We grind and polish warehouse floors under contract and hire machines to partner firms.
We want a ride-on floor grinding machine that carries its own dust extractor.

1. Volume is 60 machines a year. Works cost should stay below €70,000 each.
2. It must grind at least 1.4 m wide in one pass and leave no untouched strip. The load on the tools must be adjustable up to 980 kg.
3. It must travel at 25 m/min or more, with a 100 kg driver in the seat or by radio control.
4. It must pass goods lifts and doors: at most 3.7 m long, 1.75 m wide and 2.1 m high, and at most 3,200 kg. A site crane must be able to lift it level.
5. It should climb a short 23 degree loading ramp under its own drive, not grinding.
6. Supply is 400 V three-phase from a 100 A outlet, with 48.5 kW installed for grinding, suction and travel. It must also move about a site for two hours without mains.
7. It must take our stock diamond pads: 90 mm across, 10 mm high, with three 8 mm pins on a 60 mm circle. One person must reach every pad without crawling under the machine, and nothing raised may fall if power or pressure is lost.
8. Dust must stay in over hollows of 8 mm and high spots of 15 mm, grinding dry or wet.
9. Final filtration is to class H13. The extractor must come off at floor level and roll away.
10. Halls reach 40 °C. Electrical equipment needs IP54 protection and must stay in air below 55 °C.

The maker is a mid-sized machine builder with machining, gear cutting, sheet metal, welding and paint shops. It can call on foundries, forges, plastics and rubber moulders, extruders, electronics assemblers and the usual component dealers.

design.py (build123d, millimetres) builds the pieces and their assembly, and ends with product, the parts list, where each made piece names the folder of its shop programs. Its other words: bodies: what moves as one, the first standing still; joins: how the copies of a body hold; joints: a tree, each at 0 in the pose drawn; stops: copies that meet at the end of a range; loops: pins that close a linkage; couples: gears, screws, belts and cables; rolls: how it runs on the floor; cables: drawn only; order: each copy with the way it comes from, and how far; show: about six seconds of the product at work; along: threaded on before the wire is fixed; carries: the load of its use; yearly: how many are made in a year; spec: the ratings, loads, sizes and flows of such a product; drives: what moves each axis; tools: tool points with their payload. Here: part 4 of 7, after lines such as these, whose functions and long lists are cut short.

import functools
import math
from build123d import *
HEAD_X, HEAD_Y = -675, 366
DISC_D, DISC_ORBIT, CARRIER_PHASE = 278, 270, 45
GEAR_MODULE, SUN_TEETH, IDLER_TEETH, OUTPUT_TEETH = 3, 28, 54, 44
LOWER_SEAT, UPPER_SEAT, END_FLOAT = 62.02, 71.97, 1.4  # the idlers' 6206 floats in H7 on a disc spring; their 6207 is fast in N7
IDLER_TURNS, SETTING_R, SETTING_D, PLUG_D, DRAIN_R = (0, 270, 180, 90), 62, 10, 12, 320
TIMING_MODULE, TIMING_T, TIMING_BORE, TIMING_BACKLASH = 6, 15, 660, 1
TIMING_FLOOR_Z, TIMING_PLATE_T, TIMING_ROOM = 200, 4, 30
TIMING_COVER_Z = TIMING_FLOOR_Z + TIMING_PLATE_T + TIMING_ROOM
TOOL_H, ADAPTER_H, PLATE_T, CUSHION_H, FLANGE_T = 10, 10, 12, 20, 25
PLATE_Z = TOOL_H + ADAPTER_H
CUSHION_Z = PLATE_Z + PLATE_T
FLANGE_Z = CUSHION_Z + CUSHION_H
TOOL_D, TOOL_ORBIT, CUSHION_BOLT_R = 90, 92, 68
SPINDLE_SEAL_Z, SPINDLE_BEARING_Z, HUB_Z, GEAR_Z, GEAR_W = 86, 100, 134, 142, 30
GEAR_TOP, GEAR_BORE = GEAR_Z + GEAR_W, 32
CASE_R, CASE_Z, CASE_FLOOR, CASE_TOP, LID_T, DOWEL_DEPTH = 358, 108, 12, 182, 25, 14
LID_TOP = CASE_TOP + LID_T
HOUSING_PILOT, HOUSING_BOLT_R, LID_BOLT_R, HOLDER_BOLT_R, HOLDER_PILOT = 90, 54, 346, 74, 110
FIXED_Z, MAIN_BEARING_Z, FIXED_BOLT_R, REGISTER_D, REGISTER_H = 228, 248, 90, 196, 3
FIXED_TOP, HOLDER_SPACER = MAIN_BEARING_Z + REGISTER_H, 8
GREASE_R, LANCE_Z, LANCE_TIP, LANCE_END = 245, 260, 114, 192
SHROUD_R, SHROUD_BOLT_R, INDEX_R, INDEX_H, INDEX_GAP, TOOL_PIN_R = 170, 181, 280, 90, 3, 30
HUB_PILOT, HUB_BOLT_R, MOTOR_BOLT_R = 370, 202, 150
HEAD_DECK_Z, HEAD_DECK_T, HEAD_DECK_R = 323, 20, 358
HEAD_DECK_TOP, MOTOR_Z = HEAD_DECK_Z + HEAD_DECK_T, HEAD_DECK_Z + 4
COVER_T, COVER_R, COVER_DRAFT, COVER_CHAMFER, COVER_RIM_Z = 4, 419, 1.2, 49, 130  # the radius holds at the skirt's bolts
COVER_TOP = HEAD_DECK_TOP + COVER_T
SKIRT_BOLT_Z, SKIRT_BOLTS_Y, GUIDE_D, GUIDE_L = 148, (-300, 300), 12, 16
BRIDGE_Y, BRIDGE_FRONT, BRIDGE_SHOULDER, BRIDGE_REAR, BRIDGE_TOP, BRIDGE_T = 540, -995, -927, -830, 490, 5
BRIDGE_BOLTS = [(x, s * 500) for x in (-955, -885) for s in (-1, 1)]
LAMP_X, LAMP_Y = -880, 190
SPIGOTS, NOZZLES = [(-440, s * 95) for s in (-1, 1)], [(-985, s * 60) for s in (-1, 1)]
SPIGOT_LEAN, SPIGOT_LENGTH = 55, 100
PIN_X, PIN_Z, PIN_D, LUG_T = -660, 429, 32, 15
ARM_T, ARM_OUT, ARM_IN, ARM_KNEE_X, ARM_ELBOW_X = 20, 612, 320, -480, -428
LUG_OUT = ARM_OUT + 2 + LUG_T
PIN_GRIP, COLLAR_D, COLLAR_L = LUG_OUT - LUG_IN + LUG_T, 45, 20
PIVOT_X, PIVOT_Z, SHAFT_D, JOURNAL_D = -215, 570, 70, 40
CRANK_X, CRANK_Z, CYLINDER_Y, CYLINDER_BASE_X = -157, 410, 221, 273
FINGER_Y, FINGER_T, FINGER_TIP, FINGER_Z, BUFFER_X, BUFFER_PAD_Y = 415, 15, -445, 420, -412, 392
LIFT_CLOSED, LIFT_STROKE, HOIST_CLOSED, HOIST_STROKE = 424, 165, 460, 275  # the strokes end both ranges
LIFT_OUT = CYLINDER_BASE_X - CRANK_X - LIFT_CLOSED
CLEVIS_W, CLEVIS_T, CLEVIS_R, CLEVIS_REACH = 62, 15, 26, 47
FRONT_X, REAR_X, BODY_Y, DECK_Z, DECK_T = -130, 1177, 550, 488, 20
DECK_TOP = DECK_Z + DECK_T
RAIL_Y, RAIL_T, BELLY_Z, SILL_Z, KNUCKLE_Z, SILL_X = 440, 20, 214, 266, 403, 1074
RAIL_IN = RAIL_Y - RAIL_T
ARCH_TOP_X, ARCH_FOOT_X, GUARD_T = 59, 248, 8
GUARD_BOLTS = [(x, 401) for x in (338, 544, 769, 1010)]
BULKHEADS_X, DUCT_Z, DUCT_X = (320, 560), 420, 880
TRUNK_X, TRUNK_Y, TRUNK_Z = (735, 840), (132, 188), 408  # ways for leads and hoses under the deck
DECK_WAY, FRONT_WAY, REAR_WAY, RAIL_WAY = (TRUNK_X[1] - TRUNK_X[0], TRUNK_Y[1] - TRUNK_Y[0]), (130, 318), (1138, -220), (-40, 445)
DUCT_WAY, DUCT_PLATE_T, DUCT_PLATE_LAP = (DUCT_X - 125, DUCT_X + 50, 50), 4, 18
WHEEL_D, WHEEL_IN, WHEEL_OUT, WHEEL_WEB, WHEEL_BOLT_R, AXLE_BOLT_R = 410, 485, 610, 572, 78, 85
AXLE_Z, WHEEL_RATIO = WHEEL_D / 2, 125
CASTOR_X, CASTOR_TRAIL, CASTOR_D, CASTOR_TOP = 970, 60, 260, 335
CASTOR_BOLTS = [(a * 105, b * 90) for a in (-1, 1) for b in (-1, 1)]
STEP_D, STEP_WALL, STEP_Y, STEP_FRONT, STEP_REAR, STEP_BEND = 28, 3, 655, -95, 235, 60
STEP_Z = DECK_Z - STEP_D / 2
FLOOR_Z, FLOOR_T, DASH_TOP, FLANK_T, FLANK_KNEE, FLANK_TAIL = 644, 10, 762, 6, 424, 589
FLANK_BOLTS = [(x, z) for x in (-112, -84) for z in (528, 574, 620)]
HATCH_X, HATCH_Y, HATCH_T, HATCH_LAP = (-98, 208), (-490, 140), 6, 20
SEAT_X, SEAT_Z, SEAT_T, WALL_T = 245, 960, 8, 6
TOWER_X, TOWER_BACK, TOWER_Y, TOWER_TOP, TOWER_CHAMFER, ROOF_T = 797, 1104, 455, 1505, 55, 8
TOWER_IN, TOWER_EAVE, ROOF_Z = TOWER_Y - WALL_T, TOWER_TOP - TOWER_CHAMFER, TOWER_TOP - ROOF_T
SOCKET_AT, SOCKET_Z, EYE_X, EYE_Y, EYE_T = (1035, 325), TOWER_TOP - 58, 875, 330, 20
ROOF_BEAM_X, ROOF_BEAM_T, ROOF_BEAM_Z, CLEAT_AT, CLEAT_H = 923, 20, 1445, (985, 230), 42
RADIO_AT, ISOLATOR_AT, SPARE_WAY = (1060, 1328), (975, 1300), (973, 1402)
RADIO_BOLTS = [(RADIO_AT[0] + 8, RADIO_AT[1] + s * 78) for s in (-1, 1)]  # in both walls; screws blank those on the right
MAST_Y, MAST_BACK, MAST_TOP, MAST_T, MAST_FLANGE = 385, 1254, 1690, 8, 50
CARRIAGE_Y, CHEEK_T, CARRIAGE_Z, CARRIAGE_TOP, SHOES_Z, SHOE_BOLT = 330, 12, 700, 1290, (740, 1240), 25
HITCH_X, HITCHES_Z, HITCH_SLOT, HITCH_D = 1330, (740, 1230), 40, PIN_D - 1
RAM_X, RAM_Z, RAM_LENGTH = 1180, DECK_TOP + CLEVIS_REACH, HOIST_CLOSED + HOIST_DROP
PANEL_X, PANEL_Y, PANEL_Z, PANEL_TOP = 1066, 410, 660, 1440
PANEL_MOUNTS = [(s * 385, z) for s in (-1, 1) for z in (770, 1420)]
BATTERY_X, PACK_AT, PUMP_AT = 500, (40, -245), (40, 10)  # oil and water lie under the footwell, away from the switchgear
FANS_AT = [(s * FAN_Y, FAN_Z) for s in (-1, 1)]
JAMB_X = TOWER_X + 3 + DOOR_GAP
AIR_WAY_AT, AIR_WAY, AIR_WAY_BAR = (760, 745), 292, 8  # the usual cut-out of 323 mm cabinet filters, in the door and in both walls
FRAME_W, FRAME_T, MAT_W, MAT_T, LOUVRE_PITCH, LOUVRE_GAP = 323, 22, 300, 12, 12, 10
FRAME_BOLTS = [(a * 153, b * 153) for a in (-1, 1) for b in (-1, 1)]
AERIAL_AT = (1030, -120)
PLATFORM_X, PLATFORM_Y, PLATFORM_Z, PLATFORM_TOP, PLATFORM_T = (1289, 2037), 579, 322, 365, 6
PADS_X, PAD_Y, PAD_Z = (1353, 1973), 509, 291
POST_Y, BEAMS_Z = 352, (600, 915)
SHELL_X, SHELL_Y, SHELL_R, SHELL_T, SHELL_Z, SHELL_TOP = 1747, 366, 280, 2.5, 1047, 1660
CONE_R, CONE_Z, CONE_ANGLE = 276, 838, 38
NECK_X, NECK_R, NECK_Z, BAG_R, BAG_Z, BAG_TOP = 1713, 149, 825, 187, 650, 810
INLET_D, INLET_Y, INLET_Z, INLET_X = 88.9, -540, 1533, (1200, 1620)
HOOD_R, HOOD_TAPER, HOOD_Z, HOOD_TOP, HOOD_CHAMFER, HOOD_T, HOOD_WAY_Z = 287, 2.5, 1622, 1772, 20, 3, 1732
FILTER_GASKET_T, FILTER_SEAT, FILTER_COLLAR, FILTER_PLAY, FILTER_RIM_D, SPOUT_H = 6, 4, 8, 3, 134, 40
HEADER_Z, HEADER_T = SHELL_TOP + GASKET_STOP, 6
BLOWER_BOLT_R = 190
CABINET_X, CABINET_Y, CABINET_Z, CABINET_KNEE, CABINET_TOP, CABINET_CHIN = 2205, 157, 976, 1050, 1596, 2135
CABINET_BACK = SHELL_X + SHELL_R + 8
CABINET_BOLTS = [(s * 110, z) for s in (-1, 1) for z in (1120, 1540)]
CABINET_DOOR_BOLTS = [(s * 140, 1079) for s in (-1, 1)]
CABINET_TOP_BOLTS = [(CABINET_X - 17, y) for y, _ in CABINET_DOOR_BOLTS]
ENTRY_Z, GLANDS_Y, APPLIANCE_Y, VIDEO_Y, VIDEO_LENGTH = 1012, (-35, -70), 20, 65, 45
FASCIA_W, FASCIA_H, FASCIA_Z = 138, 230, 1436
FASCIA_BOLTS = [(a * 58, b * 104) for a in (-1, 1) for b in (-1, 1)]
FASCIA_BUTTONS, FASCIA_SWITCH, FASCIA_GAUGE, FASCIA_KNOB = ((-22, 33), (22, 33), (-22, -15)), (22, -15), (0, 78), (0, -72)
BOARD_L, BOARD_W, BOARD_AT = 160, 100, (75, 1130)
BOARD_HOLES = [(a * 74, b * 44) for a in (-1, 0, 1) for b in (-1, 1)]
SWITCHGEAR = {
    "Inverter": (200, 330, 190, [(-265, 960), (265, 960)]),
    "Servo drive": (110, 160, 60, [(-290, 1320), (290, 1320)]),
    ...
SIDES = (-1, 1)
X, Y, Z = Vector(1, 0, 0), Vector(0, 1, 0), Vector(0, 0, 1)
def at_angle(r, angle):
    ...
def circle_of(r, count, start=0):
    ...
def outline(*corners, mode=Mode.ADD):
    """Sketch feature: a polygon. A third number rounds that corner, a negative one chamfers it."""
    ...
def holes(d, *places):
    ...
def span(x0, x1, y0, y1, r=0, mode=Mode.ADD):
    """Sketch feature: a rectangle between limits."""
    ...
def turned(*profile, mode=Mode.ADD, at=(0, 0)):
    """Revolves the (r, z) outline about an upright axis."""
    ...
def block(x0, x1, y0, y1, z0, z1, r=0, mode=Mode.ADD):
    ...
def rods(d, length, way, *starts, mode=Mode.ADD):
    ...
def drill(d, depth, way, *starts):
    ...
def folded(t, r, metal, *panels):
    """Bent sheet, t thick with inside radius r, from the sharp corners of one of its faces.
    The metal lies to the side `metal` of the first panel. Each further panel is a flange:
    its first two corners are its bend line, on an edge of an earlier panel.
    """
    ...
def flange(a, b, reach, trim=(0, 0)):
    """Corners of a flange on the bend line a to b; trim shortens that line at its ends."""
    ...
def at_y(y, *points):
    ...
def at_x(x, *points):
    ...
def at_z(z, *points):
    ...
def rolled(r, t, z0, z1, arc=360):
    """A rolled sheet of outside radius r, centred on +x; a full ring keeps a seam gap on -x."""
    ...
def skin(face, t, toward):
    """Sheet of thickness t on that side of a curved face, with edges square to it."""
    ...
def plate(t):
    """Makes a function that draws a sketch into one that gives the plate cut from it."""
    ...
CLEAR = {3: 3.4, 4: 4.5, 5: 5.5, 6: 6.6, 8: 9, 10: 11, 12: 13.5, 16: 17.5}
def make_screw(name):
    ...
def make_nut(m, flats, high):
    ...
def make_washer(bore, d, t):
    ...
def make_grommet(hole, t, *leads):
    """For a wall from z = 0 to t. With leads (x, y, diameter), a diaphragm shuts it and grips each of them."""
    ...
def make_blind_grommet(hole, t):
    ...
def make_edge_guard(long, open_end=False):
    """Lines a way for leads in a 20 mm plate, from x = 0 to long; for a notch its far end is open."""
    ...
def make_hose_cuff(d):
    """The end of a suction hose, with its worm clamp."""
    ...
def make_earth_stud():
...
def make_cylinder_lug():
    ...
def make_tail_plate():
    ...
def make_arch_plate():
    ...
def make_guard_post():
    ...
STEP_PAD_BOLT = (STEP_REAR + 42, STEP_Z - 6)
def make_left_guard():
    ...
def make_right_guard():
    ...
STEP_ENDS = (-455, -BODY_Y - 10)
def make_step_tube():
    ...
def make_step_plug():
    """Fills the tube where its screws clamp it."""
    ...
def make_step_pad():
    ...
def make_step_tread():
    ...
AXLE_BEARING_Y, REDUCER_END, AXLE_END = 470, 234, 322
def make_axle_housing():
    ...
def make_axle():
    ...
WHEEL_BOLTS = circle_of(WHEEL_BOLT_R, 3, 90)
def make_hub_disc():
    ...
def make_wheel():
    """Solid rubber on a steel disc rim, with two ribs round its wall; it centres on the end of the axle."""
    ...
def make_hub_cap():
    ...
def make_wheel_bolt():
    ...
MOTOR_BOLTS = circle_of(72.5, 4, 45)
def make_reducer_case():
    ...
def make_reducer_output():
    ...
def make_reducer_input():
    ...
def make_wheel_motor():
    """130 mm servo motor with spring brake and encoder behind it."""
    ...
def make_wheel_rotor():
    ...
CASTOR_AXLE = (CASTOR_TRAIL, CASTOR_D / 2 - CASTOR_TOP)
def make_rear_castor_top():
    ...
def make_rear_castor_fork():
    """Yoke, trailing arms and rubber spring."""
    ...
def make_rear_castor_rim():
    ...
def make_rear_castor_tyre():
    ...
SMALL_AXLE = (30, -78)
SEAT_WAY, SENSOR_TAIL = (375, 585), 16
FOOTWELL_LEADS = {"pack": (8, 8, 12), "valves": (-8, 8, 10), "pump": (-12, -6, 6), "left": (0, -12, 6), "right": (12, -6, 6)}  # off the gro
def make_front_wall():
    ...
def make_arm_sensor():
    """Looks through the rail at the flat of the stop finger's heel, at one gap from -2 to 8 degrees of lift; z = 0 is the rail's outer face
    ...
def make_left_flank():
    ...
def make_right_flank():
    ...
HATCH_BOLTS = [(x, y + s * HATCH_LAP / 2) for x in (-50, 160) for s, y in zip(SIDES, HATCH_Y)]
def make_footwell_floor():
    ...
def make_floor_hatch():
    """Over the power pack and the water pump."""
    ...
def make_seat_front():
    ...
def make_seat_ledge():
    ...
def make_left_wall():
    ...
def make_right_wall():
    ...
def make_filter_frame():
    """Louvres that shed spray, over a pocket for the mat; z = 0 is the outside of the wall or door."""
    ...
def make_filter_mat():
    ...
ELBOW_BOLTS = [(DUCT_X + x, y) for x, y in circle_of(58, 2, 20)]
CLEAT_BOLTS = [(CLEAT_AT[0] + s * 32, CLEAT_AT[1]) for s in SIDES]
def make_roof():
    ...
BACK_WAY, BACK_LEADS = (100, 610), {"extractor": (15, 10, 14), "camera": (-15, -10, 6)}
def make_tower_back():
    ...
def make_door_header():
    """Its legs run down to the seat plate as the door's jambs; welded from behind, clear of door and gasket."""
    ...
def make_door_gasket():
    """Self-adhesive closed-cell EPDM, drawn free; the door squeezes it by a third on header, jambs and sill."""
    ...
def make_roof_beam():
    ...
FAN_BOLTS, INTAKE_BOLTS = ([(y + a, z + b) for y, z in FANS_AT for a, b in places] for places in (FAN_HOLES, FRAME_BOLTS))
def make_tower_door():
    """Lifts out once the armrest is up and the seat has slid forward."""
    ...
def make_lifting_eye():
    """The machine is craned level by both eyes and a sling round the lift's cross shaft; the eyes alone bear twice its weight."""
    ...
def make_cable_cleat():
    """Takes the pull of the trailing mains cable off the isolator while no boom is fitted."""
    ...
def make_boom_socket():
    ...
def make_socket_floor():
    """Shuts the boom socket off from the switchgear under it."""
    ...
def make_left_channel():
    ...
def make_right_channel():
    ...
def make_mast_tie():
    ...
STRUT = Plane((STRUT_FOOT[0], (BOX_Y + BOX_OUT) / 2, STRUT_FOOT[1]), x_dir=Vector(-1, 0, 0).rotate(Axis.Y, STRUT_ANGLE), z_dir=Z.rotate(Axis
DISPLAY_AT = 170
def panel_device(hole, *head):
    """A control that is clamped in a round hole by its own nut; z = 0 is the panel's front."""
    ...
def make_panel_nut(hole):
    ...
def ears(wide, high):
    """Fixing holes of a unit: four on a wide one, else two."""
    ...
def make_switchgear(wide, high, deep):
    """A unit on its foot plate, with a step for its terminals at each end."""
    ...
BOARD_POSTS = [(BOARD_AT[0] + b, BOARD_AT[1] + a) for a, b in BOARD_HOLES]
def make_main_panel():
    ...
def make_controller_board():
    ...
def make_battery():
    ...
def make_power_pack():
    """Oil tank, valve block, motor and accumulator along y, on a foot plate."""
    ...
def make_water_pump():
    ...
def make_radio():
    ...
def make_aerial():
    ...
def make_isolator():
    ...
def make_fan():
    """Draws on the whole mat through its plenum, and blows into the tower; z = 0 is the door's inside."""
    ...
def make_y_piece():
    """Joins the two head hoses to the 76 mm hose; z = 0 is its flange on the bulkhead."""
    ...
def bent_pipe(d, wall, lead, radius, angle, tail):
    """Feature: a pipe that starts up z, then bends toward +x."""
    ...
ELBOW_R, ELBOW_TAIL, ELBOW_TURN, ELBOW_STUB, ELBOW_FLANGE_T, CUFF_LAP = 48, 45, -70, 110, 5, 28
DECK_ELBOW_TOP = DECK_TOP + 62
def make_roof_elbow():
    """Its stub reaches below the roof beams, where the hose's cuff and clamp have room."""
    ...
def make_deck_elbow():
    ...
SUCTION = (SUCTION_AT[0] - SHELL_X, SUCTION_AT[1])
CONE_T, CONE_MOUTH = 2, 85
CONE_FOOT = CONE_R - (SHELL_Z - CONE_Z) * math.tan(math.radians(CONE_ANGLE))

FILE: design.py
def make_cone():
    across, up = at_angle(CONE_T, CONE_ANGLE)
    heel = CONE_FOOT - CONE_T * math.tan(math.radians(45 - CONE_ANGLE / 2))
    rim = (CONE_R - up * math.tan(math.radians(CONE_ANGLE)), SHELL_Z - up)
    with BuildPart() as cone:
        turned((CONE_MOUTH, CONE_Z), (CONE_FOOT, CONE_Z, 6 + CONE_T), rim, (rim[0] - across, SHELL_Z), (heel, CONE_Z + CONE_T, 6), (CONE_MOUTH, CONE_Z + CONE_T))
    return cone.part


def make_neck():
    """Rolled ring whose top edge follows the cone, which stands off its centre."""
    with BuildPart() as room:
        turned((0, CONE_Z - 0.3), (CONE_FOOT, CONE_Z - 0.3), (CONE_R, SHELL_Z - 0.3), (0, SHELL_Z - 0.3), at=(NECK_X - SHELL_X, 0))
    gap = math.degrees(0.2 / NECK_R)
    edge = Edge.make_circle(NECK_R - 2, Plane.XY.offset(NECK_Z), -180 + gap, 180 - gap)
    face = Face.extrude(edge, 150 * Z).cut(room.part).faces().sort_by(Axis.Z)[0]
    with BuildPart() as neck:
        skin(face, 2, X)
    return neck.part


def make_cone_spout():
    with BuildPart() as spout:
        rolled(CONE_MOUTH + CONE_T, CONE_T, CONE_Z - SPOUT_H, CONE_Z)
    return spout.part


def make_lip_valve():
    """Rubber cone whose lips shut under vacuum. A worm clamp holds its cuff on the spout, onto which the vacuum draws it."""
    r, foot = CONE_MOUTH + CONE_T, CONE_Z - SPOUT_H
    with BuildPart() as valve:
        turned((r, CONE_Z, -1), (r + 6, CONE_Z), (r + 6, foot + 22), (r + 7, foot + 22), (r + 7, foot + 10), (r + 6, foot + 10), (r + 6, foot - 6),
               (5, BAG_Z + 10), (0, BAG_Z + 10), (0, BAG_Z + 14), (2, BAG_Z + 14), (r, foot - 3))
        rods(11, 26, Y, (-r - 10, -13, foot + 16))
    return valve.part


def make_ring_clamp():
    with BuildPart() as clamp:
        turned((NECK_R, -14), (NECK_R + 7.5, -14, 2), (NECK_R + 7.5, 15, 2), (NECK_R, 15))
        block(NECK_R + 4, NECK_R + 18, -25, 25, -9, 9, 3)  # draw latch
    return clamp.part


def make_bag_tube():
    with BuildPart() as ring:
        rolled(NECK_R, 2, BAG_Z + 2, NECK_Z - 0.5)
    return ring.part


def make_bag_ring():
    with BuildPart() as ring:
        rolled(BAG_R, 2, BAG_Z + 2, BAG_TOP)
    return ring.part


@plate(2)
def make_bag_floor():
    Circle(BAG_R)
    Circle(NECK_R - 2, mode=Mode.SUBTRACT)


BLOWER_Z, BLOWER_PORT_Z = PLATFORM_TOP + 3, 700


@plate(3)
def make_blower_mat():
    Circle(225)
    Circle(150, mode=Mode.SUBTRACT)
    holes(CLEAR[10], *circle_of(BLOWER_BOLT_R, 4, 45))


def make_blower():
    with BuildPart() as blower:
        turned((0, BLOWER_Z), (236, BLOWER_Z, 4), (236, 530, 6), (112, 530), (112, 766), (108, 766), (108, 772), (110, 772), (110, 845), (76, 883), (0, 883))
        turned((0, 400), (205, 400), (205, 470), (20.1, 470), (20.1, 560), (60, 560), (60, 740), (0, 740), mode=Mode.SUBTRACT)
        block(100, 178, -62, 62, 556, 682, 5)
        rods(26, 12, Y, (140, 62, 630))  # gland
        for s in SIDES:  # silencers
            rods(100, 150, Z, (SUCTION[0], s * SUCTION[1], 525))
            rods(76.1, BLOWER_PORT_Z - 670, Z, (SUCTION[0], s * SUCTION[1], 670))
            drill(70, BLOWER_PORT_Z - 470, -Z, (SUCTION[0], s * SUCTION[1], BLOWER_PORT_Z))
        rods(22, 14, X, (228, 0, 508))  # gauge nipple
        rods(12, 42, X, (228, 0, 508))
        drill(10, 22, Z, *at_z(BLOWER_Z, *circle_of(BLOWER_BOLT_R, 4, 45)))
    return blower.part


def make_impeller():
    with BuildPart() as impeller:
        turned((0, 400.1), (204.9, 400.1), (204.9, 469.9), (20, 469.9), (20, 560.1), (59.9, 560.1), (59.9, 739.9), (0, 739.9))
    return impeller.part


COUPLING_X, COUPLING_TURN, COUPLING_R, COUPLING_TAIL = 1125, 55, 50, 36


def make_hose_coupling():
    """Cam lever coupling with a hose elbow; z runs forward from the elbow's start."""
    back = COUPLING_X - INLET_X[0]
    with BuildPart() as coupling:
        bent_pipe(82, 4, 10, COUPLING_R, COUPLING_TURN, COUPLING_TAIL)
        turned((37, 0), (46, 0, 4), (46, -12), (50, -12, 2), (50, -44, 2), (47, -44), (47, -52), (52, -52, 2), (52, back - 18), (56, back - 18, 2), (56, back - 34, 2), (50, back - 34), (50, back - 48, 2),
               (INLET_D / 2, back - 48), (INLET_D / 2, back), (37, back))
        for s in SIDES:
            with BuildSketch(Plane.YZ):
                outline((s * 50, back + 22), (s * 68, back + 2, 8), (s * 60, back - 14), (s * 92, back - 62, 3), (s * 85, back - 67, 3), (s * 50, back - 17))
            extrude(amount=7, both=True)
            for x in (-12, 7):  # the lever's ears and pin
                rods(22, 5, X, (x, s * 57, back + 4))
            rods(7, 27, X, (-13.5, s * 59, back + 4))
    return coupling.part


CABINET_T, STARTER_AT, PHASE_RELAY_AT = 2, (-45, 1240), (60, 1240)
CABINET_GEAR = {"Blower starter": (90, 130, 110, STARTER_AT), "Phase relay": (45, 90, 90, PHASE_RELAY_AT)}
CABINET_EARS = [(y + a, z + b) for wide, high, _, (y, z) in CABINET_GEAR.values() for a, b in ears(wide, high)]
CHIN_MIDDLE = Vector(CABINET_X + CABINET_CHIN, 0, CABINET_KNEE + CABINET_Z) / 2
CHIN_FACES = Vector(CABINET_KNEE - CABINET_Z, 0, CABINET_CHIN - CABINET_X).normalized()


@plate(8)
def make_cabinet_pad():
    span(-130, 130, -20, 20, 4)
    holes(6, *[(y, 0) for y, z in CABINET_BOLTS[::2]])


def make_cabinet():
    """Back, sides and top; the leads enter under the shell. The top lies over the sides; their seams, with the corners behind them, are welded tight."""
    front, y, low = CABINET_X - CABINET_T, CABINET_Y, CABINET_Z + 2.5
    bend, under = CABINET_BACK + 4.3, CABINET_TOP - CABINET_T - 0.1
    back = at_x(CABINET_BACK, (-y, low), (y, low), (y, CABINET_TOP), (-y, CABINET_TOP))
    sides = [at_y(s * y, (CABINET_BACK, low), (CABINET_BACK, CABINET_TOP - 4.3), (bend, CABINET_TOP - 4.3), (bend, under), (front - 4, under), (front - 0.5, CABINET_TOP - 4.3), (front - 0.5, CABINET_KNEE + 2), (CABINET_CHIN - 2, low)) for s in SIDES]
    top = at_z(CABINET_TOP, (CABINET_BACK, y - 4.3), (CABINET_BACK, 4.3 - y), (bend, 4.3 - y), (bend, -y), (front - 4, -y), (front - 4, y), (bend, y), (bend, y - 4.3))
    with BuildPart() as cabinet:
        folded(CABINET_T, 2, X, back, *sides, top)
        drill(CLEAR[6], CABINET_T, X, *at_x(CABINET_BACK, *CABINET_BOLTS))
        drill(CLEAR[5], CABINET_T, X, *at_x(CABINET_BACK, *CABINET_EARS))
        drill(20.3, CABINET_T, X, *[(CABINET_BACK, a, ENTRY_Z) for a in GLANDS_Y])
        drill(32.3, CABINET_T, X, (CABINET_BACK, APPLIANCE_Y, ENTRY_Z))
        drill(16.3, CABINET_T, X, (CABINET_BACK, VIDEO_Y, ENTRY_Z))
        drill(CLEAR[4], CABINET_T, -Z, *at_z(CABINET_TOP, *CABINET_TOP_BOLTS))
    return cabinet.part


@plate(4)
def make_door_bar():
    """Behind the cabinet door, between the cabinet's sides."""
    span(-CABINET_Y + CABINET_T, CABINET_Y - CABINET_T, -12, 12)
    holes(4, *[(y, 0) for y, _ in CABINET_DOOR_BOLTS])


def make_cabinet_door():
    y = CABINET_Y
    face = at_x(CABINET_X, (-y, CABINET_KNEE), (y, CABINET_KNEE), (y, CABINET_TOP + CABINET_T), (-y, CABINET_TOP + CABINET_T))
    chin = flange(face[0], face[1], (CABINET_CHIN - CABINET_X, 0, CABINET_Z - CABINET_KNEE))
    with BuildPart() as door:
        folded(CABINET_T, 4, -X, face, chin, flange(chin[2], chin[3], (SHELL_X + SHELL_R - 36 - CABINET_CHIN) * X), flange(face[2], face[3], -24 * X))
        drill(CLEAR[4], CABINET_T, -X, *at_x(CABINET_X, *CABINET_DOOR_BOLTS))
        drill(CLEAR[4], CABINET_T, Z, *at_z(CABINET_TOP, *CABINET_TOP_BOLTS))
        drill(CLEAR[4], CABINET_T, -X, *[(CABINET_X, a, FASCIA_Z + b) for a, b in FASCIA_BOLTS])
        drill(22.3, CABINET_T, -CHIN_FACES, CHIN_MIDDLE)
        block(CABINET_X - 5, CABINET_X + 1, -50, 50, FASCIA_Z - 97, FASCIA_Z + 104, mode=Mode.SUBTRACT)
    return door.part


@plate(3)
def make_fascia():
    """Shuts the opening in the cabinet door, on silicone sealant."""
    RectangleRounded(FASCIA_W, FASCIA_H, 5)
    holes(CLEAR[4], *FASCIA_BOLTS)
    holes(22.3, *FASCIA_BUTTONS, FASCIA_SWITCH, FASCIA_GAUGE, FASCIA_KNOB)


def make_gauge():
    with BuildPart() as gauge:
        add(panel_device(22, (12, 0), (0, 1)))
        block(-40, 40, -22, 22, 0, 7, 2)
        block(-35, 35, -17, 17, 6, 7, mode=Mode.SUBTRACT)
    return gauge.part


APPLIANCE_LENGTH = 70


def make_appliance_inlet():
    """With its plug in."""
    return panel_device(32, (21, 0), (21, 5), (18, 5), (18, 16), (21, 16), (21, 34), (17, 34), (12, APPLIANCE_LENGTH), (0, APPLIANCE_LENGTH))


def make_rear_camera():
    """Flush in the cabinet's chin, behind bags and platform: it sees from the floor under it to 20 degrees above the horizon."""
    return panel_device(22, (13.5, 0), (13.5, 3, -1), (7, 3), (6, 7, 3), (0, 7))


def make_video_inlet():
    """With its plug in."""
    return panel_device(16, (10, 0), (10, 4), (7.5, 4), (7.5, 30), (5, VIDEO_LENGTH), (0, VIDEO_LENGTH))


def make_main_knob():
    return panel_device(22, (35, 0), (35, 8, -2), (29, 8), (28, 22, 3), (0, 22))


# ---------------------------------------------------------------- places

def copies(piece, places):
    return [place * piece for place in places]


def side(y):
    """For a plate drawn in x and z: its face at y, its thickness toward -y."""
    return Location(Plane.XZ.offset(-y))


def both(y, t, x=0, z=0):
    """A plate on each side, its outer face y from the middle."""
    return [Pos(x, 0, z) * side(-y + t), Pos(x, 0, z) * side(y)]


def cross(x):
    """For a plate drawn in y and z: its face at x, its thickness aft."""
    return Location(Plane.YZ.offset(x))


def facing(way, *points):
    """With z along way, and y upward where way is level."""
    across = Z.cross(way) if abs(way.Z) < 0.5 else X
    return [Location(Plane(point, across, way)) for point in points]


def outboard(y, *points):
    """At each (x, z) on both sides, with z pointing outward."""
    return [place for s in SIDES for place in facing(s * Y, *at_y(s * y, *points))]


def inboard(y, *points):
    return [place for s in SIDES for place in facing(-s * Y, *at_y(s * y, *points))]


def up(z, *points):
    return facing(Z, *at_z(z, *points))


def down(z, *points):
    return facing(-Z, *at_z(z, *points))


def within(frames, *places):
    return [frame * place for frame in frames for place in places]


HEAD, SHELL = Pos(HEAD_X, 0, 0), Pos(SHELL_X, 0, 0)
heads = [Pos(HEAD_X, s * HEAD_Y, 0) for s in SIDES]
carriers = [head * Rot(0, 0, k * CARRIER_PHASE) for k, head in enumerate(heads)]
motors = [head * Rot(0, 0, -s * 45) for s, head in zip(SIDES, heads)]
rotors = within(carriers, Rot(0, 0, 180 / SUN_TEETH))
housings = within(carriers, *[Pos(*at) for at in SPINDLES])
spindles = within(housings, Rot(0, 0, 180 / OUTPUT_TEETH))
idlers = within(carriers, *[Pos(*at) * Rot(0, 0, turn) for at, turn in zip(IDLERS, IDLER_TURNS)])
tools = within(spindles, *[Rot(0, 0, 30 + 120 * k) * Pos(TOOL_ORBIT, 0, 0) for k in range(3)])
axles, pivots = outboard(0, (0, AXLE_Z)), outboard(RAIL_Y, (PIVOT_X, PIVOT_Z))
cylinders = [Location(Plane((CYLINDER_BASE_X, s * CYLINDER_Y, CRANK_Z), -Z, -X)) for s in SIDES]
clevises = [Pos(CYLINDER_BASE_X, s * CYLINDER_Y, CRANK_Z) for s in SIDES] + [Location((RAM_X, 0, RAM_Z), (0, 90, 0)), Location((RAM_X, 0, RAM_Z + RAM_LENGTH), (0, -90, 0))]
cylinder_pins = inboard(CYLINDER_Y - CLEVIS_W / 2, (CRANK_X, CRANK_Z), (CYLINDER_BASE_X, CRANK_Z)) + facing(-Y, *at_y(-CLEVIS_W / 2, (RAM_X, RAM_Z), (RAM_X, RAM_Z + RAM_LENGTH)))
pull_pins, hitch_pins = outboard(LUG_OUT, (PIN_X, PIN_Z)), outboard(POST_Y + 20 + COLLAR_L, *[(HITCH_X, z) for z in HITCHES_Z])
locks = outboard(RAIL_Y, LOCK_AT)
shoes = outboard(CARRIAGE_Y, *[(RAM_X - 1, z) for z in SHOES_Z])
pads = [Pos(x, s * PAD_Y, PAD_Z) for s in SIDES for x in PADS_X]
forks = [pad * Rot(0, 0, angle) for pad, angle in zip(pads, (-45, -45, -135, -135))]
small_wheels = within(forks, *facing(Y, (SMALL_AXLE[0], 0, SMALL_AXLE[1])))
skirt_clamps = [facing((s * X).rotate(Axis.Y, -s * COVER_DRAFT), (HEAD_X + s * COVER_R, 0, SKIRT_BOLT_Z))[0] for s in SIDES]
spigots = within(up(HEAD_DECK_TOP, *SPIGOTS), Rot(0, SPIGOT_LEAN, 0))
castor = Pos(CASTOR_X, 0, CASTOR_TOP)
castor_wheel = within([castor], *facing(Y, (CASTOR_AXLE[0], 0, CASTOR_AXLE[1])))
buffer_pads = [Pos(BUFFER_X, s * BUFFER_PAD_Y, FINGER_Z - 10) * Rot(0, 0, 90 - 90 * s) for s in SIDES]
arches = [Location(Plane((ARCH_FOOT_X, y, SILL_Z), (ARCH_TOP_X - ARCH_FOOT_X, 0, DECK_Z - SILL_Z), (DECK_Z - SILL_Z, 0, ARCH_FOOT_X - ARCH_TOP_X))) for y in (-RAIL_Y, BODY_Y - GUARD_T - 0.5)]
necks = [Pos(NECK_X, s * SHELL_Y, 0) for s in SIDES]
cones = [Pos(SHELL_X, s * SHELL_Y, 0) for s in SIDES]
display = Location(STRUT) * Pos(DISPLAY_AT, 0, 0)
fascia = facing(X, (CABINET_X, 0, FASCIA_Z))[0]
board = Location(Plane((PANEL_X - 10, *BOARD_AT), Z, -X))
y_piece = facing(-X, (BULKHEADS_X[0], 0, DUCT_Z))[0]
roof_elbow = Pos(DUCT_X, 0, TOWER_TOP) * Rot(0, 0, ELBOW_TURN)
riser_cuffs = [Location(Plane((DUCT_X - ELBOW_R - ELBOW_TAIL + CUFF_LAP, 0, DUCT_Z), -Z, -X)), *up(DECK_ELBOW_TOP - CUFF_LAP, (DUCT_X, 0)), *down(TOWER_TOP - ELBOW_STUB + CUFF_LAP, (DUCT_X, 0)),
               roof_elbow * Location(Plane((ELBOW_R + ELBOW_TAIL - 22, 0, ELBOW_R), -Y, X))]
intakes, exhausts = facing(-X, *at_x(TOWER_X, *FANS_AT)), outboard(TOWER_Y, AIR_WAY_AT)
rear_camera = facing(CHIN_FACES, CHIN_MIDDLE)[0]
coupling = Location(Plane((COUPLING_X, INLET_Y, INLET_Z), Y, -X))
gear = {name: facing(-X, *at_x(PANEL_X, *sizes[3])) for name, sizes in SWITCHGEAR.items()}
HEADER_TOP = HEADER_Z + HEADER_T
# Earth studs on tower wall, main panel, tower door, extractor cabinet and its door
earths = (facing(-Y, (930, TOWER_IN, 1215)) + facing(-X, (PANEL_X, 388, 1200)) + facing(X, (TOWER_X + 3, 400, 1385), (CABINET_BACK + CABINET_T, 90, 1080))
          + facing(-X, (CABINET_X - CABINET_T, 110, 1130)))
HOOD_SLOPE = HOOD_TAPER / (HOOD_TOP - HOOD_CHAMFER - HOOD_Z)
glands = facing(-X, *[(CABINET_BACK, y, ENTRY_Z) for y in GLANDS_Y]) + facing((HOOD_SLOPE * Z - X).normalized(), (SHELL_X - HOOD_R + HOOD_SLOPE * (HOOD_WAY_Z - HOOD_Z), 0, HOOD_WAY_Z))
deck_ways = up(DECK_Z, *[(x, s * y) for x, y in ((TRUNK_X[0], TRUNK_MIDDLE), FRONT_WAY) for s in SIDES]) + [Location((*REAR_WAY, DECK_Z), 90)]
grease_points = [(HEAD_X + x, y) for x, y in GREASE_POINTS]

if __name__ == "__main__":
    assembly = Compound(children=[
        Pos(0, 0, DECK_Z) * make_deck(),  # Deck-1
        *copies(make_rail(), both(RAIL_Y, RAIL_T)),  # Rail
        *copies(make_bulkhead(), map(cross, BULKHEADS_X)),  # Bulkhead
        Pos(0, 0, BELLY_Z + 12) * make_belly_plate(),  # Belly plate-1
        Pos(0, 0, CASTOR_TOP) * make_castor_plate(),  # Castor plate-1
        *copies(make_cylinder_lug(), within(clevises, *both(CLEVIS_W / 2, CLEVIS_T))),  # Cylinder lug
        make_tail_plate(),  # Tail plate-1
        *copies(make_arch_plate(), arches),  # Arch plate
        *copies(make_guard_post(), outboard(RAIL_Y, *GUARD_BOLTS)),  # Guard post
        side(FLANK_T - BODY_Y) * make_left_flank(),  # Left flank-1
        side(BODY_Y) * make_right_flank(),  # Right flank-1
        make_left_wall(),  # Left wall-1
        make_right_wall(),  # Right wall-1
        cross(TOWER_BACK - ROOF_T) * make_tower_back(),  # Tower back-1
        Pos(0, 0, ROOF_Z) * make_roof(),  # Roof-1
        cross(JAMB_X) * make_door_header(),  # Door header-1
        cross(ROOF_BEAM_X) * make_roof_beam(),  # Roof beam-1
        *copies(make_lifting_eye(), both(EYE_Y + EYE_T, EYE_T, EYE_X, TOWER_TOP)),  # Lifting eye
        *copies(make_boom_socket(), up(SOCKET_Z, SOCKET_AT)),  # Boom socket
        *copies(make_socket_floor(), down(SOCKET_Z, SOCKET_AT)),  # Socket floor
        *copies(make_blind_grommet(50, WALL_T), facing(Y, *at_y(-TOWER_Y, SPARE_WAY))),  # Blind grommet
        *copies(make_edge_guard(DECK_WAY[0]), deck_ways),  # Deck guard
        *copies(make_edge_guard(DECK_Z - TRUNK_Z, True), [Location(Plane((x, s * TRUNK_MIDDLE, TRUNK_Z), Z, X)) for x in BULKHEADS_X for s in SIDES]),  # Notch guard
        cross(SEAT_X) * make_seat_front(),  # Seat front-1
        *copies(make_grommet(50, WALL_T, *FOOTWELL_LEADS.values()), facing(X, (SEAT_X, *SEAT_WAY))),  # Hose grommet
        *copies(make_grommet(90, ROOF_T, *BACK_LEADS.values()), facing(X, (TOWER_BACK - ROOF_T, *BACK_WAY))),  # Tower grommet
        *copies(make_grommet(50, WALL_T), facing(Y, *at_y(TOWER_IN, ISOLATOR_AT))),  # Mains grommet
        *copies(make_grommet(22, RAIL_T), outboard(RAIL_IN, RAIL_WAY)),  # Rail grommet
        *copies(make_seat_ledge(), [Pos(0, s * (TOWER_IN - 17), SEAT_Z - SEAT_T - 20) for s in SIDES]),  # Seat ledge
        Pos(0, 0, FLOOR_Z - FLOOR_T) * make_footwell_floor(),  # Footwell floor-1
        Pos(0, 0, FLOOR_Z) * make_floor_hatch(),  # Floor hatch-1
        *copies(make_screw("ISO7380 M6x12"), up(FLOOR_Z + HATCH_T, *HATCH_BOLTS)),  # Hatch screw
        make_left_channel(),  # Left channel-1
        make_right_channel(),  # Right channel-1
        cross(TOWER_BACK - MAST_T) * make_mast_tie(),  # Mast tie-1
        make_left_guard(),  # Left guard-1
        make_right_guard(),  # Right guard-1
        *copies(make_screw("ISO7380 M10x25"), outboard(BODY_Y, *GUARD_BOLTS)),  # Guard screw
        make_front_wall(),  # Front wall-1
        *copies(make_screw("ISO7380 M6x12"), outboard(BODY_Y, *FLANK_BOLTS)),  # Flank screw
        *copies(make_arm_sensor(), outboard(RAIL_Y, ARM_SENSOR_AT)),  # Arm sensor
        Pos(0, 0, STEP_Z) * make_step_tube(),  # Step tube-1
        *copies(make_step_plug(), facing(-Y, (STEP_FRONT, STEP_ENDS[0], STEP_Z))),  # Step plug
        side(-BODY_Y) * make_step_pad(),  # Step pad-1
        Pos(0, 0, STEP_Z - 2) * make_step_tread(),  # Step tread-1
        *copies(make_screw("ISO4762 M8x45"), down(STEP_Z - STEP_D / 2, *STEP_BOLTS)),  # Step screw
        *copies(make_screw("ISO7380 M8x20"), facing(-Y, *at_y(-BODY_Y - 10, STEP_PAD_BOLT))),  # Step pad screw

        *copies(make_axle_housing(), axles),  # Axle housing
        *copies(make_outer_ring(50, 90, 55), within(axles, Pos(0, 0, AXLE_BEARING_Y))),  # Axle bearing outer ring
        *copies(make_inner_ring(50, 90, 55), within(axles, Pos(0, 0, AXLE_BEARING_Y))),  # Axle bearing inner ring
        *copies(make_circlip(82.5, 93.5, 3), within(axles, Pos(0, 0, AXLE_BEARING_Y + 55))),  # Axle circlip
        *copies(make_seal(60, 90, 10), within(axles, *down(AXLE_BEARING_Y + 70, (0, 0)))),  # Axle seal
        *copies(make_axle(), axles),  # Axle
        *copies(make_hub_disc(), within(axles, Pos(0, 0, WHEEL_WEB - 20))),  # Hub disc
        *copies(make_lock_nut(50, 70, 11), within(axles, Pos(0, 0, AXLE_BEARING_Y - 11))),  # Axle nut
        *copies(make_key(14, 9, 100), within(axles, Pos(18.5, 0, AXLE_END + 4))),  # Axle key
        *copies(make_reducer_case(), axles),  # Reducer case
        *copies(make_reducer_output(), axles),  # Reducer output
        *copies(make_reducer_input(), axles),  # Reducer input
        *copies(make_wheel_motor(), axles),  # Wheel motor
        *copies(make_wheel_rotor(), axles),  # Wheel rotor
        *copies(make_screw("ISO4762 M8x25"), within(axles, *down(REDUCER_END - 12, *MOTOR_BOLTS))),  # Wheel motor screw
        *copies(make_screw("ISO4762 M12x55"), within(axles, *up(RAIL_Y + 16, *AXLE_BOLTS))),  # Axle screw
        *copies(make_wheel(), axles),  # Wheel
        *copies(make_hub_cap(), within(axles, Pos(0, 0, WHEEL_WEB + 10))),  # Hub cap
        *copies(make_wheel_bolt(), within(axles, *up(WHEEL_WEB + 13, *WHEEL_BOLTS))),  # Wheel bolt
        castor * make_rear_castor_top(),  # Rear castor top-1
        castor * make_rear_castor_fork(),  # Rear castor fork-1
        *copies(make_rear_castor_rim(), castor_wheel),  # Rear castor rim
        *copies(make_rear_castor_tyre(), castor_wheel),  # Rear castor tyre
        *copies(make_screw("ISO4017 M12x35"), within([castor], *down(-14, *CASTOR_BOLTS))),  # Rear castor bolt
        *copies(make_cross_shaft(), facing(Y, (PIVOT_X, 0, PIVOT_Z))),  # Cross shaft
        *copies(make_crank(), [Pos(PIVOT_X, s * CYLINDER_Y, PIVOT_Z) * at for s in SIDES for at in both(CLEVIS_W / 2, CLEVIS_T)]),  # Crank
        make_left_arm(),  # Left arm-1
        make_right_arm(),  # Right arm-1
        *copies(make_stop_finger(), both(FINGER_Y, FINGER_T, PIVOT_X, PIVOT_Z)),  # Stop finger
        *copies(make_buffer_pad(), buffer_pads),  # Buffer pad
        *copies(make_rubber_mount(40, 40, 10, 10), within(buffer_pads, Pos(0, -12, -40))),  # Buffer
        *copies(make_pivot_housing(), pivots),  # Pivot housing
        *copies(make_pivot_outer_ring(), within(pivots, Pos(0, 0, PIVOT_BEARING_Z))),  # Pivot bearing outer ring
        *copies(make_pivot_inner_ring(), within(pivots, Pos(0, 0, PIVOT_BEARING_Z))),  # Pivot bearing inner ring
        *copies(make_circlip(55, 65, 2), within(pivots, Pos(0, 0, PIVOT_BEARING_Z + 11))),  # Pivot circlip
        *copies(make_pivot_sleeve(), pivots),  # Pivot sleeve
        *copies(make_grease_nipple(), within(pivots, *facing(Y, NIPPLE_AT)) + up(HEAD_DECK_TOP, *grease_points)),  # Grease nipple
        *copies(make_screw("ISO4762 M10x30"), within(pivots, *up(12, *PIVOT_BOLTS))),  # Pivot screw
        *copies(make_lock_body(), locks),  # Lock body
        *copies(make_lock_bolt(), locks),  # Lock bolt
        *copies(make_barrel(LIFT_CLOSED, LIFT_STROKE), cylinders),  # Lift barrel
        *copies(make_piston_rod(LIFT_CLOSED), within(cylinders, Pos(0, 0, LIFT_OUT))),  # Lift rod
        *copies(make_cylinder_pin(), cylinder_pins),  # Cylinder pin
        *copies(make_circlip(23.9, 31, 1.2), within(cylinder_pins, Pos(0, 0, -CLEVIS_W - 1.55))),  # Cylinder clip
        y_piece * make_y_piece(),  # Y-piece-1
        *copies(make_screw("ISO4017 M8x20"), within([y_piece], *up(4, (-65, 0), (65, 0)))),  # Y-piece bolt
        *copies(make_hose_cuff(76), facing(X, (BULKHEADS_X[0] + 34, 0, DUCT_Z))),  # Duct cuff
        *copies(make_carrier_case(), carriers),  # Carrier case
        *copies(make_oil_plug(), within(carriers, *down(CASE_Z, *OIL_PLUGS))),  # Oil plug
        *copies(make_spindle_housing(), housings),  # Spindle housing
        *copies(make_screw("ISO4762 M8x25"), within(carriers, *down(CASE_Z - 10, *HOUSING_BOLTS))),  # Housing screw
        *copies(make_outer_ring(35, 72, 34), within(housings, Pos(0, 0, SPINDLE_BEARING_Z))),  # Spindle bearing outer ring
        *copies(make_inner_ring(35, 72, 34), within(spindles, Pos(0, 0, SPINDLE_BEARING_Z))),  # Spindle bearing inner ring
        *copies(make_circlip(64, 75, 2.5), within(housings, Pos(0, 0, SPINDLE_BEARING_Z - 2.5))),  # Spindle circlip
        *copies(make_seal(42, 72, 8), within(housings, Pos(0, 0, SPINDLE_SEAL_Z))),  # Spindle seal
        *copies(make_spindle(), spindles),  # Spindle
        *copies(make_key(10, 8, 20), within(spindles, Pos(11, 0, GEAR_Z))),  # Gear key
        *copies(make_output_gear(), spindles),  # Output gear
        *copies(make_lock_nut(30, 45, 7), within(spindles, Pos(0, 0, GEAR_TOP))),  # Gear nut
        *copies(make_disc_spring(), within(idlers, Pos(0, 0, HUB_Z - 16 - END_FLOAT))),  # Disc spring
        *copies(make_outer_ring(30, 62, 16), within(idlers, Pos(0, 0, HUB_Z - 16))),  # Lower bearing outer ring
        *copies(make_inner_ring(30, 62, 16), within(idlers, Pos(0, 0, HUB_Z - 16))),  # Lower bearing inner ring
        *copies(make_idler_shaft(), idlers),  # Idler shaft
        *copies(make_key(10, 8, 20), within(idlers, Pos(11, 0, GEAR_Z))),  # Idler key
        *copies(make_idler_gear(), idlers),  # Idler gear
        *copies(make_outer_ring(35, 72, 17), within(idlers, Pos(0, 0, CASE_TOP))),  # Upper bearing outer ring
        *copies(make_inner_ring(35, 72, 17), within(idlers, Pos(0, 0, CASE_TOP))),  # Upper bearing inner ring
        *copies(make_dowel(8, 45), within(carriers, *up(CASE_TOP - 12, *LID_DOWELS))),  # Lid dowel
        *copies(make_carrier_lid(), carriers),  # Carrier lid
        *copies(make_timing_ring(), within(carriers, Location((0, 0, LID_TOP), TIMING_TURN))),  # Timing ring
        *copies(make_screw("ISO4762 M8x55"), within(carriers, *up(LID_TOP + TIMING_T, *LID_BOLTS))),  # Lid screw
        *copies(make_spacer(10, 17, INDEX_H, 15), within(carriers, *up(LID_TOP, INDEX_POST))),  # Index post
        *copies(make_holder(), carriers),  # Holder
        *copies(make_screw("ISO10642 M12x35"), within(carriers, *up(LID_TOP + 12, *circle_of(HOLDER_BOLT_R, 4, 45)))),  # Holder screw
        *copies(make_motor_hub(), heads),  # Motor hub
        *copies(make_outer_ring(110, 150, 40), within(heads, Pos(0, 0, MAIN_BEARING_Z))),  # Main bearing outer ring
        *copies(make_inner_ring(110, 150, 40), within(heads, Pos(0, 0, MAIN_BEARING_Z))),  # Main bearing inner ring
        *copies(make_dowel(8, 28), within(heads, *up(MAIN_BEARING_Z - 14, *FIXED_DOWELS))),  # Gear dowel
        *copies(make_fixed_gear(), carriers),  # Fixed gear
        *copies(make_screw("ISO4762 M8x35"), within(heads, *down(FIXED_Z, *circle_of(FIXED_BOLT_R, 8)))),  # Fixed gear screw
        *copies(make_shroud_flange(), within(heads, Pos(0, 0, HUB_FLANGE_Z - 3))),  # Shroud flange
        *copies(make_gear_shroud(), within(heads, Rot(0, 0, 180))),  # Gear shroud
        *copies(make_grease_lance(), within(heads, *facing(-X, (-SHROUD_R, 0, LANCE_Z)))),  # Grease lance
        *copies(make_screw("ISO4762 M6x12"), within(heads, *down(HUB_FLANGE_Z - 3, *SHROUD_BOLTS))),  # Shroud screw
        *copies(make_v_ring(), heads),  # V-ring
        *copies(make_holder_spacer(), within(heads, Pos(0, 0, MAIN_BEARING_Z + 40))),  # Holder spacer
        *copies(make_lock_nut(110, 145, 19), within(heads, Pos(0, 0, MAIN_BEARING_Z + 40 + HOLDER_SPACER))),  # Holder nut
        *copies(make_key(10, 8, 20), within(spindles, Pos(11, 0, FLANGE_Z + 3))),  # Flange key
        *copies(make_drive_flange(), within(spindles, Pos(0, 0, FLANGE_Z))),  # Drive flange
        *copies(make_lock_nut(30, 45, 7), within(spindles, *down(FLANGE_Z, (0, 0)))),  # Flange nut
        *copies(make_cushion(), within(spindles, Pos(0, 0, CUSHION_Z))),  # Cushion
        *copies(make_screw("ISO4762 M10x35"), within(spindles, *down(CUSHION_Z, *circle_of(CUSHION_BOLT_R, 3)))),  # Cushion screw
        *copies(make_tool_plate(), within(spindles, Pos(0, 0, PLATE_Z))),  # Tool plate
        *copies(make_screw("ISO10642 M10x30"), within(spindles, *down(PLATE_Z, *circle_of(CUSHION_BOLT_R, 3, 60)))),  # Plate screw
        *copies(make_tool_adapter(), within(tools, Pos(0, 0, TOOL_H))),  # Tool adapter
        *copies(make_diamond_tool(), tools),  # Diamond tool
        *copies(make_grinding_motor(), motors),  # Grinding motor
        *copies(make_grinding_rotor(), rotors),  # Grinding rotor
        *copies(make_key(12, 8, 28), within(rotors, Pos(16, 0, GEAR_Z + 1))),  # Pinion key
        *copies(make_input_pinion(), rotors),  # Input pinion
        *copies(make_circlip(39.5, 50, 1.75), within(rotors, Pos(0, 0, GEAR_Z - 2.75))),  # Pinion clip
        *copies(make_screw("ISO4762 M16x40"), within(heads, *up(MOTOR_Z + 18, *circle_of(MOTOR_BOLT_R, 4)))),  # Motor screw
        HEAD * Pos(0, 0, HEAD_DECK_Z) * make_head_deck(),  # Head deck-1
        *copies(make_head_lug(), [Pos(PIN_X, s * (ARM_OUT - ARM_T / 2), PIN_Z) * at for s in SIDES for at in both(ARM_T / 2 + 2 + LUG_T, LUG_T)]),  # Head lug
        *copies(make_pitch_stop(), both(ARM_OUT, ARM_T, PIN_X, PIN_Z)),  # Pitch stop
        *copies(make_dust_spigot(), spigots),  # Dust spigot
        *copies(make_grease_tube(), up(GREASE_TUBE_Z, (HEAD_X, 0))),  # Grease tube
        *copies(make_timing_collar(), heads),  # Timing collar
        HEAD * Pos(0, 0, TIMING_COVER_Z) * make_timing_cover(),  # Timing cover-1
        *copies(make_timing_wall(), [head * Rot(0, 0, s * 90) for s, head in zip(SIDES, heads)]),  # Timing wall
        *copies(make_spacer(5, 8, TIMING_ROOM, 6), within([HEAD], *down(TIMING_COVER_Z, *TIMING_POSTS))),  # Timing post
        HEAD * Pos(0, 0, TIMING_FLOOR_Z) * make_timing_floor(),  # Timing floor-1
        *copies(make_screw("ISO4762 M5x12"), within([HEAD], *down(TIMING_FLOOR_Z, *TIMING_POSTS))),  # Timing screw
        *copies(make_carrier_seal(), heads),  # Carrier seal
        *copies(make_screw("ISO10642 M12x40"), within([HEAD], *up(HEAD_DECK_TOP, *HUB_BOLTS))),  # Hub screw
        *copies(make_nozzle(), up(HEAD_DECK_TOP, *NOZZLES)),  # Nozzle
        *copies(make_line_fitting(), down(HEAD_DECK_Z, *grease_points[:2])),  # Line fitting
        *copies(make_index_sensor(), up(HEAD_DECK_TOP, *INDEX_SENSORS)),  # Index sensor
        *copies(make_screw("ISO4762 M6x16"), up(HEAD_DECK_TOP + 6, *[(x + SENSOR_BOLT, y) for x, y in INDEX_SENSORS])),  # Sensor screw
        *copies(make_hose_cuff(60.3), within(spigots, Pos(0, 0, SPIGOT_LENGTH - 28))),  # Head hose cuff
        HEAD * make_head_cover(),  # Head cover-1
        *copies(make_washer(8.4, 24, 2), within([HEAD], *up(COVER_TOP, *COVER_BOLTS))),  # Cover washer
        *copies(make_screw("ISO7380 M8x20"), within([HEAD], *up(COVER_TOP + 2, *COVER_BOLTS))),  # Cover screw
        *copies(make_skirt_ring(), [HEAD * Rot(0, 0, 180), HEAD]),  # Skirt ring
        *copies(make_skirt(), [HEAD * Rot(0, 0, 180), HEAD]),  # Skirt
        *copies(make_skirt_wiper(), [HEAD * Rot(0, 0, 180), HEAD]),  # Skirt wiper
        *copies(make_nut_strip(), within(skirt_clamps, Location((0, 0, -COVER_T - 0.02), (0, 180, 0)))),  # Nut strip
        *copies(make_skirt_guide(), within(skirt_clamps, *[Pos(y, 0, 0) for y in SKIRT_BOLTS_Y])),  # Skirt guide
        *copies(make_screw("ISO7380 M6x30"), within(skirt_clamps, *[Pos(y, 0, GUIDE_L) for y in SKIRT_BOLTS_Y])),  # Skirt screw
        make_lamp_bridge(),  # Lamp bridge-1
        *copies(make_screw("ISO4017 M10x25"), up(COVER_TOP + BRIDGE_T, *BRIDGE_BOLTS)),  # Bridge bolt
        *copies(make_work_lamp(), up(BRIDGE_TOP - BRIDGE_T, (LAMP_X, -LAMP_Y), (LAMP_X, LAMP_Y))),  # Work lamp
        Pos(LAMP_X, 0, BRIDGE_TOP - BRIDGE_T) * make_camera(),  # Camera-1
        *copies(make_screw("ISO7380 M5x12"), up(BRIDGE_TOP, *LAMP_BOLTS)),  # Lamp screw
        *copies(make_pin_collar(), within(pull_pins, Location((0, 0, -PIN_GRIP), (0, 180, 0))) + within(hitch_pins, Pos(0, 0, -COLLAR_L))),  # Pin collar
        *copies(make_pull_pin(), pull_pins),  # Pull pin
        *copies(make_hitch_pin(), hitch_pins),  # Hitch pin
        *copies(make_ring_pin(), within(within(pull_pins, Pos(0, 0, -PIN_GRIP)) + hitch_pins, Location((0, 0, -COLLAR_L / 2), (-90, 0, 0)))),  # Ring pin
        *copies(make_rubber_mount(30, 25, 8, 14, 8), facing(-X, *at_x(TOWER_BACK - ROOF_T, *PANEL_MOUNTS))),  # Panel mount
        cross(PANEL_X) * make_main_panel(),  # Main panel-1
        *copies(make_nut(8, 13, 6.8), facing(-X, *at_x(PANEL_X, *PANEL_MOUNTS))),  # Panel nut
        *copies(make_switchgear(*SWITCHGEAR["Inverter"][:3]), gear["Inverter"]),  # Inverter
        *copies(make_switchgear(*SWITCHGEAR["Servo drive"][:3]), gear["Servo drive"]),  # Servo drive
        *copies(make_switchgear(*SWITCHGEAR["Main breaker"][:3]), gear["Main breaker"]),  # Main breaker
        *copies(make_switchgear(*SWITCHGEAR["Branch breaker"][:3]), gear["Branch breaker"]),  # Branch breaker
        *copies(make_switchgear(*SWITCHGEAR["Charger breaker"][:3]), gear["Charger breaker"]),  # Charger breaker
        *copies(make_switchgear(*SWITCHGEAR["Inverter breaker"][:3]), gear["Inverter breaker"]),  # Inverter breaker
        *copies(make_switchgear(*SWITCHGEAR["Brake resistor"][:3]), gear["Brake resistor"]),  # Brake resistor
        *copies(make_switchgear(*SWITCHGEAR["Main contactor"][:3]), gear["Main contactor"]),  # Main contactor
        *copies(make_switchgear(*SWITCHGEAR["Safety relay"][:3]), gear["Safety relay"]),  # Safety relay
        *copies(make_switchgear(*SWITCHGEAR["Converter"][:3]), gear["Converter"]),  # Converter
        *copies(make_switchgear(*SWITCHGEAR["Charger"][:3]), gear["Charger"]),  # Charger
        *copies(make_switchgear(*SWITCHGEAR["Battery contactor"][:3]), gear["Battery contactor"]),  # Battery contactor
        *copies(make_switchgear(*SWITCHGEAR["Control fuse"][:3]), gear["Control fuse"]),  # Control fuse
        *copies(make_switchgear(*SWITCHGEAR["Charger fuse"][:3]), gear["Charger fuse"]),  # Charger fuse
        *copies(make_switchgear(*SWITCHGEAR["Pack fuse"][:3]), gear["Pack fuse"]),  # Pack fuse
        *copies(make_screw("ISO4762 M5x8"), [at * Pos(*ear, 3) for name, places in gear.items() for at in places for ear in ears(*SWITCHGEAR[name][:2])]),  # Switchgear screw
        *copies(make_earth_stud(), earths),  # Earth stud
        *copies(make_earth_lug(), within(earths, Pos(0, 0, 2))),  # Earth lug
        *copies(make_nut(6, 10, 5.2), within(earths, Pos(0, 0, 3))),  # Earth nut
        *copies(make_spacer(3, 5.5, 10, 4), facing(-X, *at_x(PANEL_X, *BOARD_POSTS))),  # Board spacer
        board * make_controller_board(),  # Controller board-1
        *copies(make_screw("ISO4762 M3x6"), within([board], *up(1.6, *BOARD_HOLES))),  # Board screw
        Pos(BATTERY_X, 0, DECK_TOP) * make_battery(),  # Battery-1
        *copies(make_screw("ISO4762 M10x25"), up(DECK_TOP + 6, *BATTERY_BOLTS)),  # Battery bolt
        *copies(make_power_pack(), up(DECK_TOP, PACK_AT)),  # Power pack
        *copies(make_screw("ISO4762 M8x25"), up(DECK_TOP + 6, *PACK_BOLTS)),  # Pack bolt
        *copies(make_water_pump(), up(DECK_TOP, PUMP_AT)),  # Water pump
        *copies(make_screw("ISO4762 M6x16"), up(DECK_TOP + 4, *PUMP_BOLTS)),  # Pump screw
        Location(Plane((RADIO_AT[0], -TOWER_IN, RADIO_AT[1]), X, Y)) * make_radio(),  # Radio-1
        *copies(make_screw("ISO7380 M5x16"), facing(-Y, *at_y(-TOWER_Y, *RADIO_BOLTS))),  # Radio screw
        *copies(make_screw("ISO7380 M5x8"), facing(Y, *at_y(TOWER_Y, *RADIO_BOLTS))),  # Blanking screw
        *copies(make_isolator(), facing(Y, *at_y(TOWER_Y, ISOLATOR_AT))),  # Isolator
        *copies(make_screw("ISO4762 M5x16"), facing(-Y, *[(ISOLATOR_AT[0] + a * 45, TOWER_IN, ISOLATOR_AT[1]) for a in SIDES])),  # Isolator screw
        *copies(make_cable_cleat(), up(TOWER_TOP, CLEAT_AT)),  # Cable cleat
        *copies(make_screw("ISO4762 M8x50"), up(TOWER_TOP + CLEAT_H, *CLEAT_BOLTS)),  # Cleat screw
        roof_elbow * make_roof_elbow(),  # Roof elbow-1
        *copies(make_screw("ISO7380 M8x12"), up(TOWER_TOP + ELBOW_FLANGE_T, *ELBOW_BOLTS)),  # Elbow screw
        Pos(0, 0, DECK_TOP) * make_duct_plate(),  # Duct plate-1
        Location(Plane((DUCT_X, 0, DUCT_Z + ELBOW_R), -X, -Z)) * make_deck_elbow(),  # Deck elbow-1
        *copies(make_screw("ISO4762 M6x16"), up(DECK_TOP + DUCT_PLATE_T, *DUCT_PLATE_BOLTS)),  # Duct plate screw
        *copies(make_hose_cuff(76), riser_cuffs),  # Riser cuff
        Pos(0, 0, DECK_TOP) * make_left_entry(),  # Left entry-1
        Pos(0, 0, DECK_TOP) * make_right_entry(),  # Right entry-1
        *copies(make_screw("ISO4762 M6x16"), up(DECK_TOP + ENTRY_EAR, *[(x, s * y) for s in SIDES for x, y in ENTRY_BOLTS])),  # Entry screw
        *copies(make_filter_mat(), exhausts),  # Exhaust mat
        *copies(make_filter_frame(), exhausts),  # Exhaust filter
        *copies(make_screw("ISO7380 M5x30"), within(exhausts, *up(FRAME_T, *FRAME_BOLTS))),  # Exhaust screw
        *copies(make_aerial(), up(TOWER_TOP, AERIAL_AT)),  # Aerial
        *copies(make_panel_nut(22), down(ROOF_Z, AERIAL_AT)),  # Aerial nut
        make_tower_door(),  # Tower door-1
        cross(TOWER_X + 3) * make_door_gasket(),  # Door gasket-1
        *copies(make_fan(), facing(X, *at_x(TOWER_X + 3, *FANS_AT))),  # Fan
        *copies(make_screw("ISO7380 M4x12"), facing(-X, *at_x(TOWER_X, *FAN_BOLTS))),  # Fan screw
        *copies(make_filter_mat(), intakes),  # Intake mat
        *copies(make_filter_frame(), intakes),  # Intake filter
        *copies(make_screw("ISO7380 M5x35"), within(intakes, *up(FRAME_T, *FRAME_BOLTS))),  # Intake screw
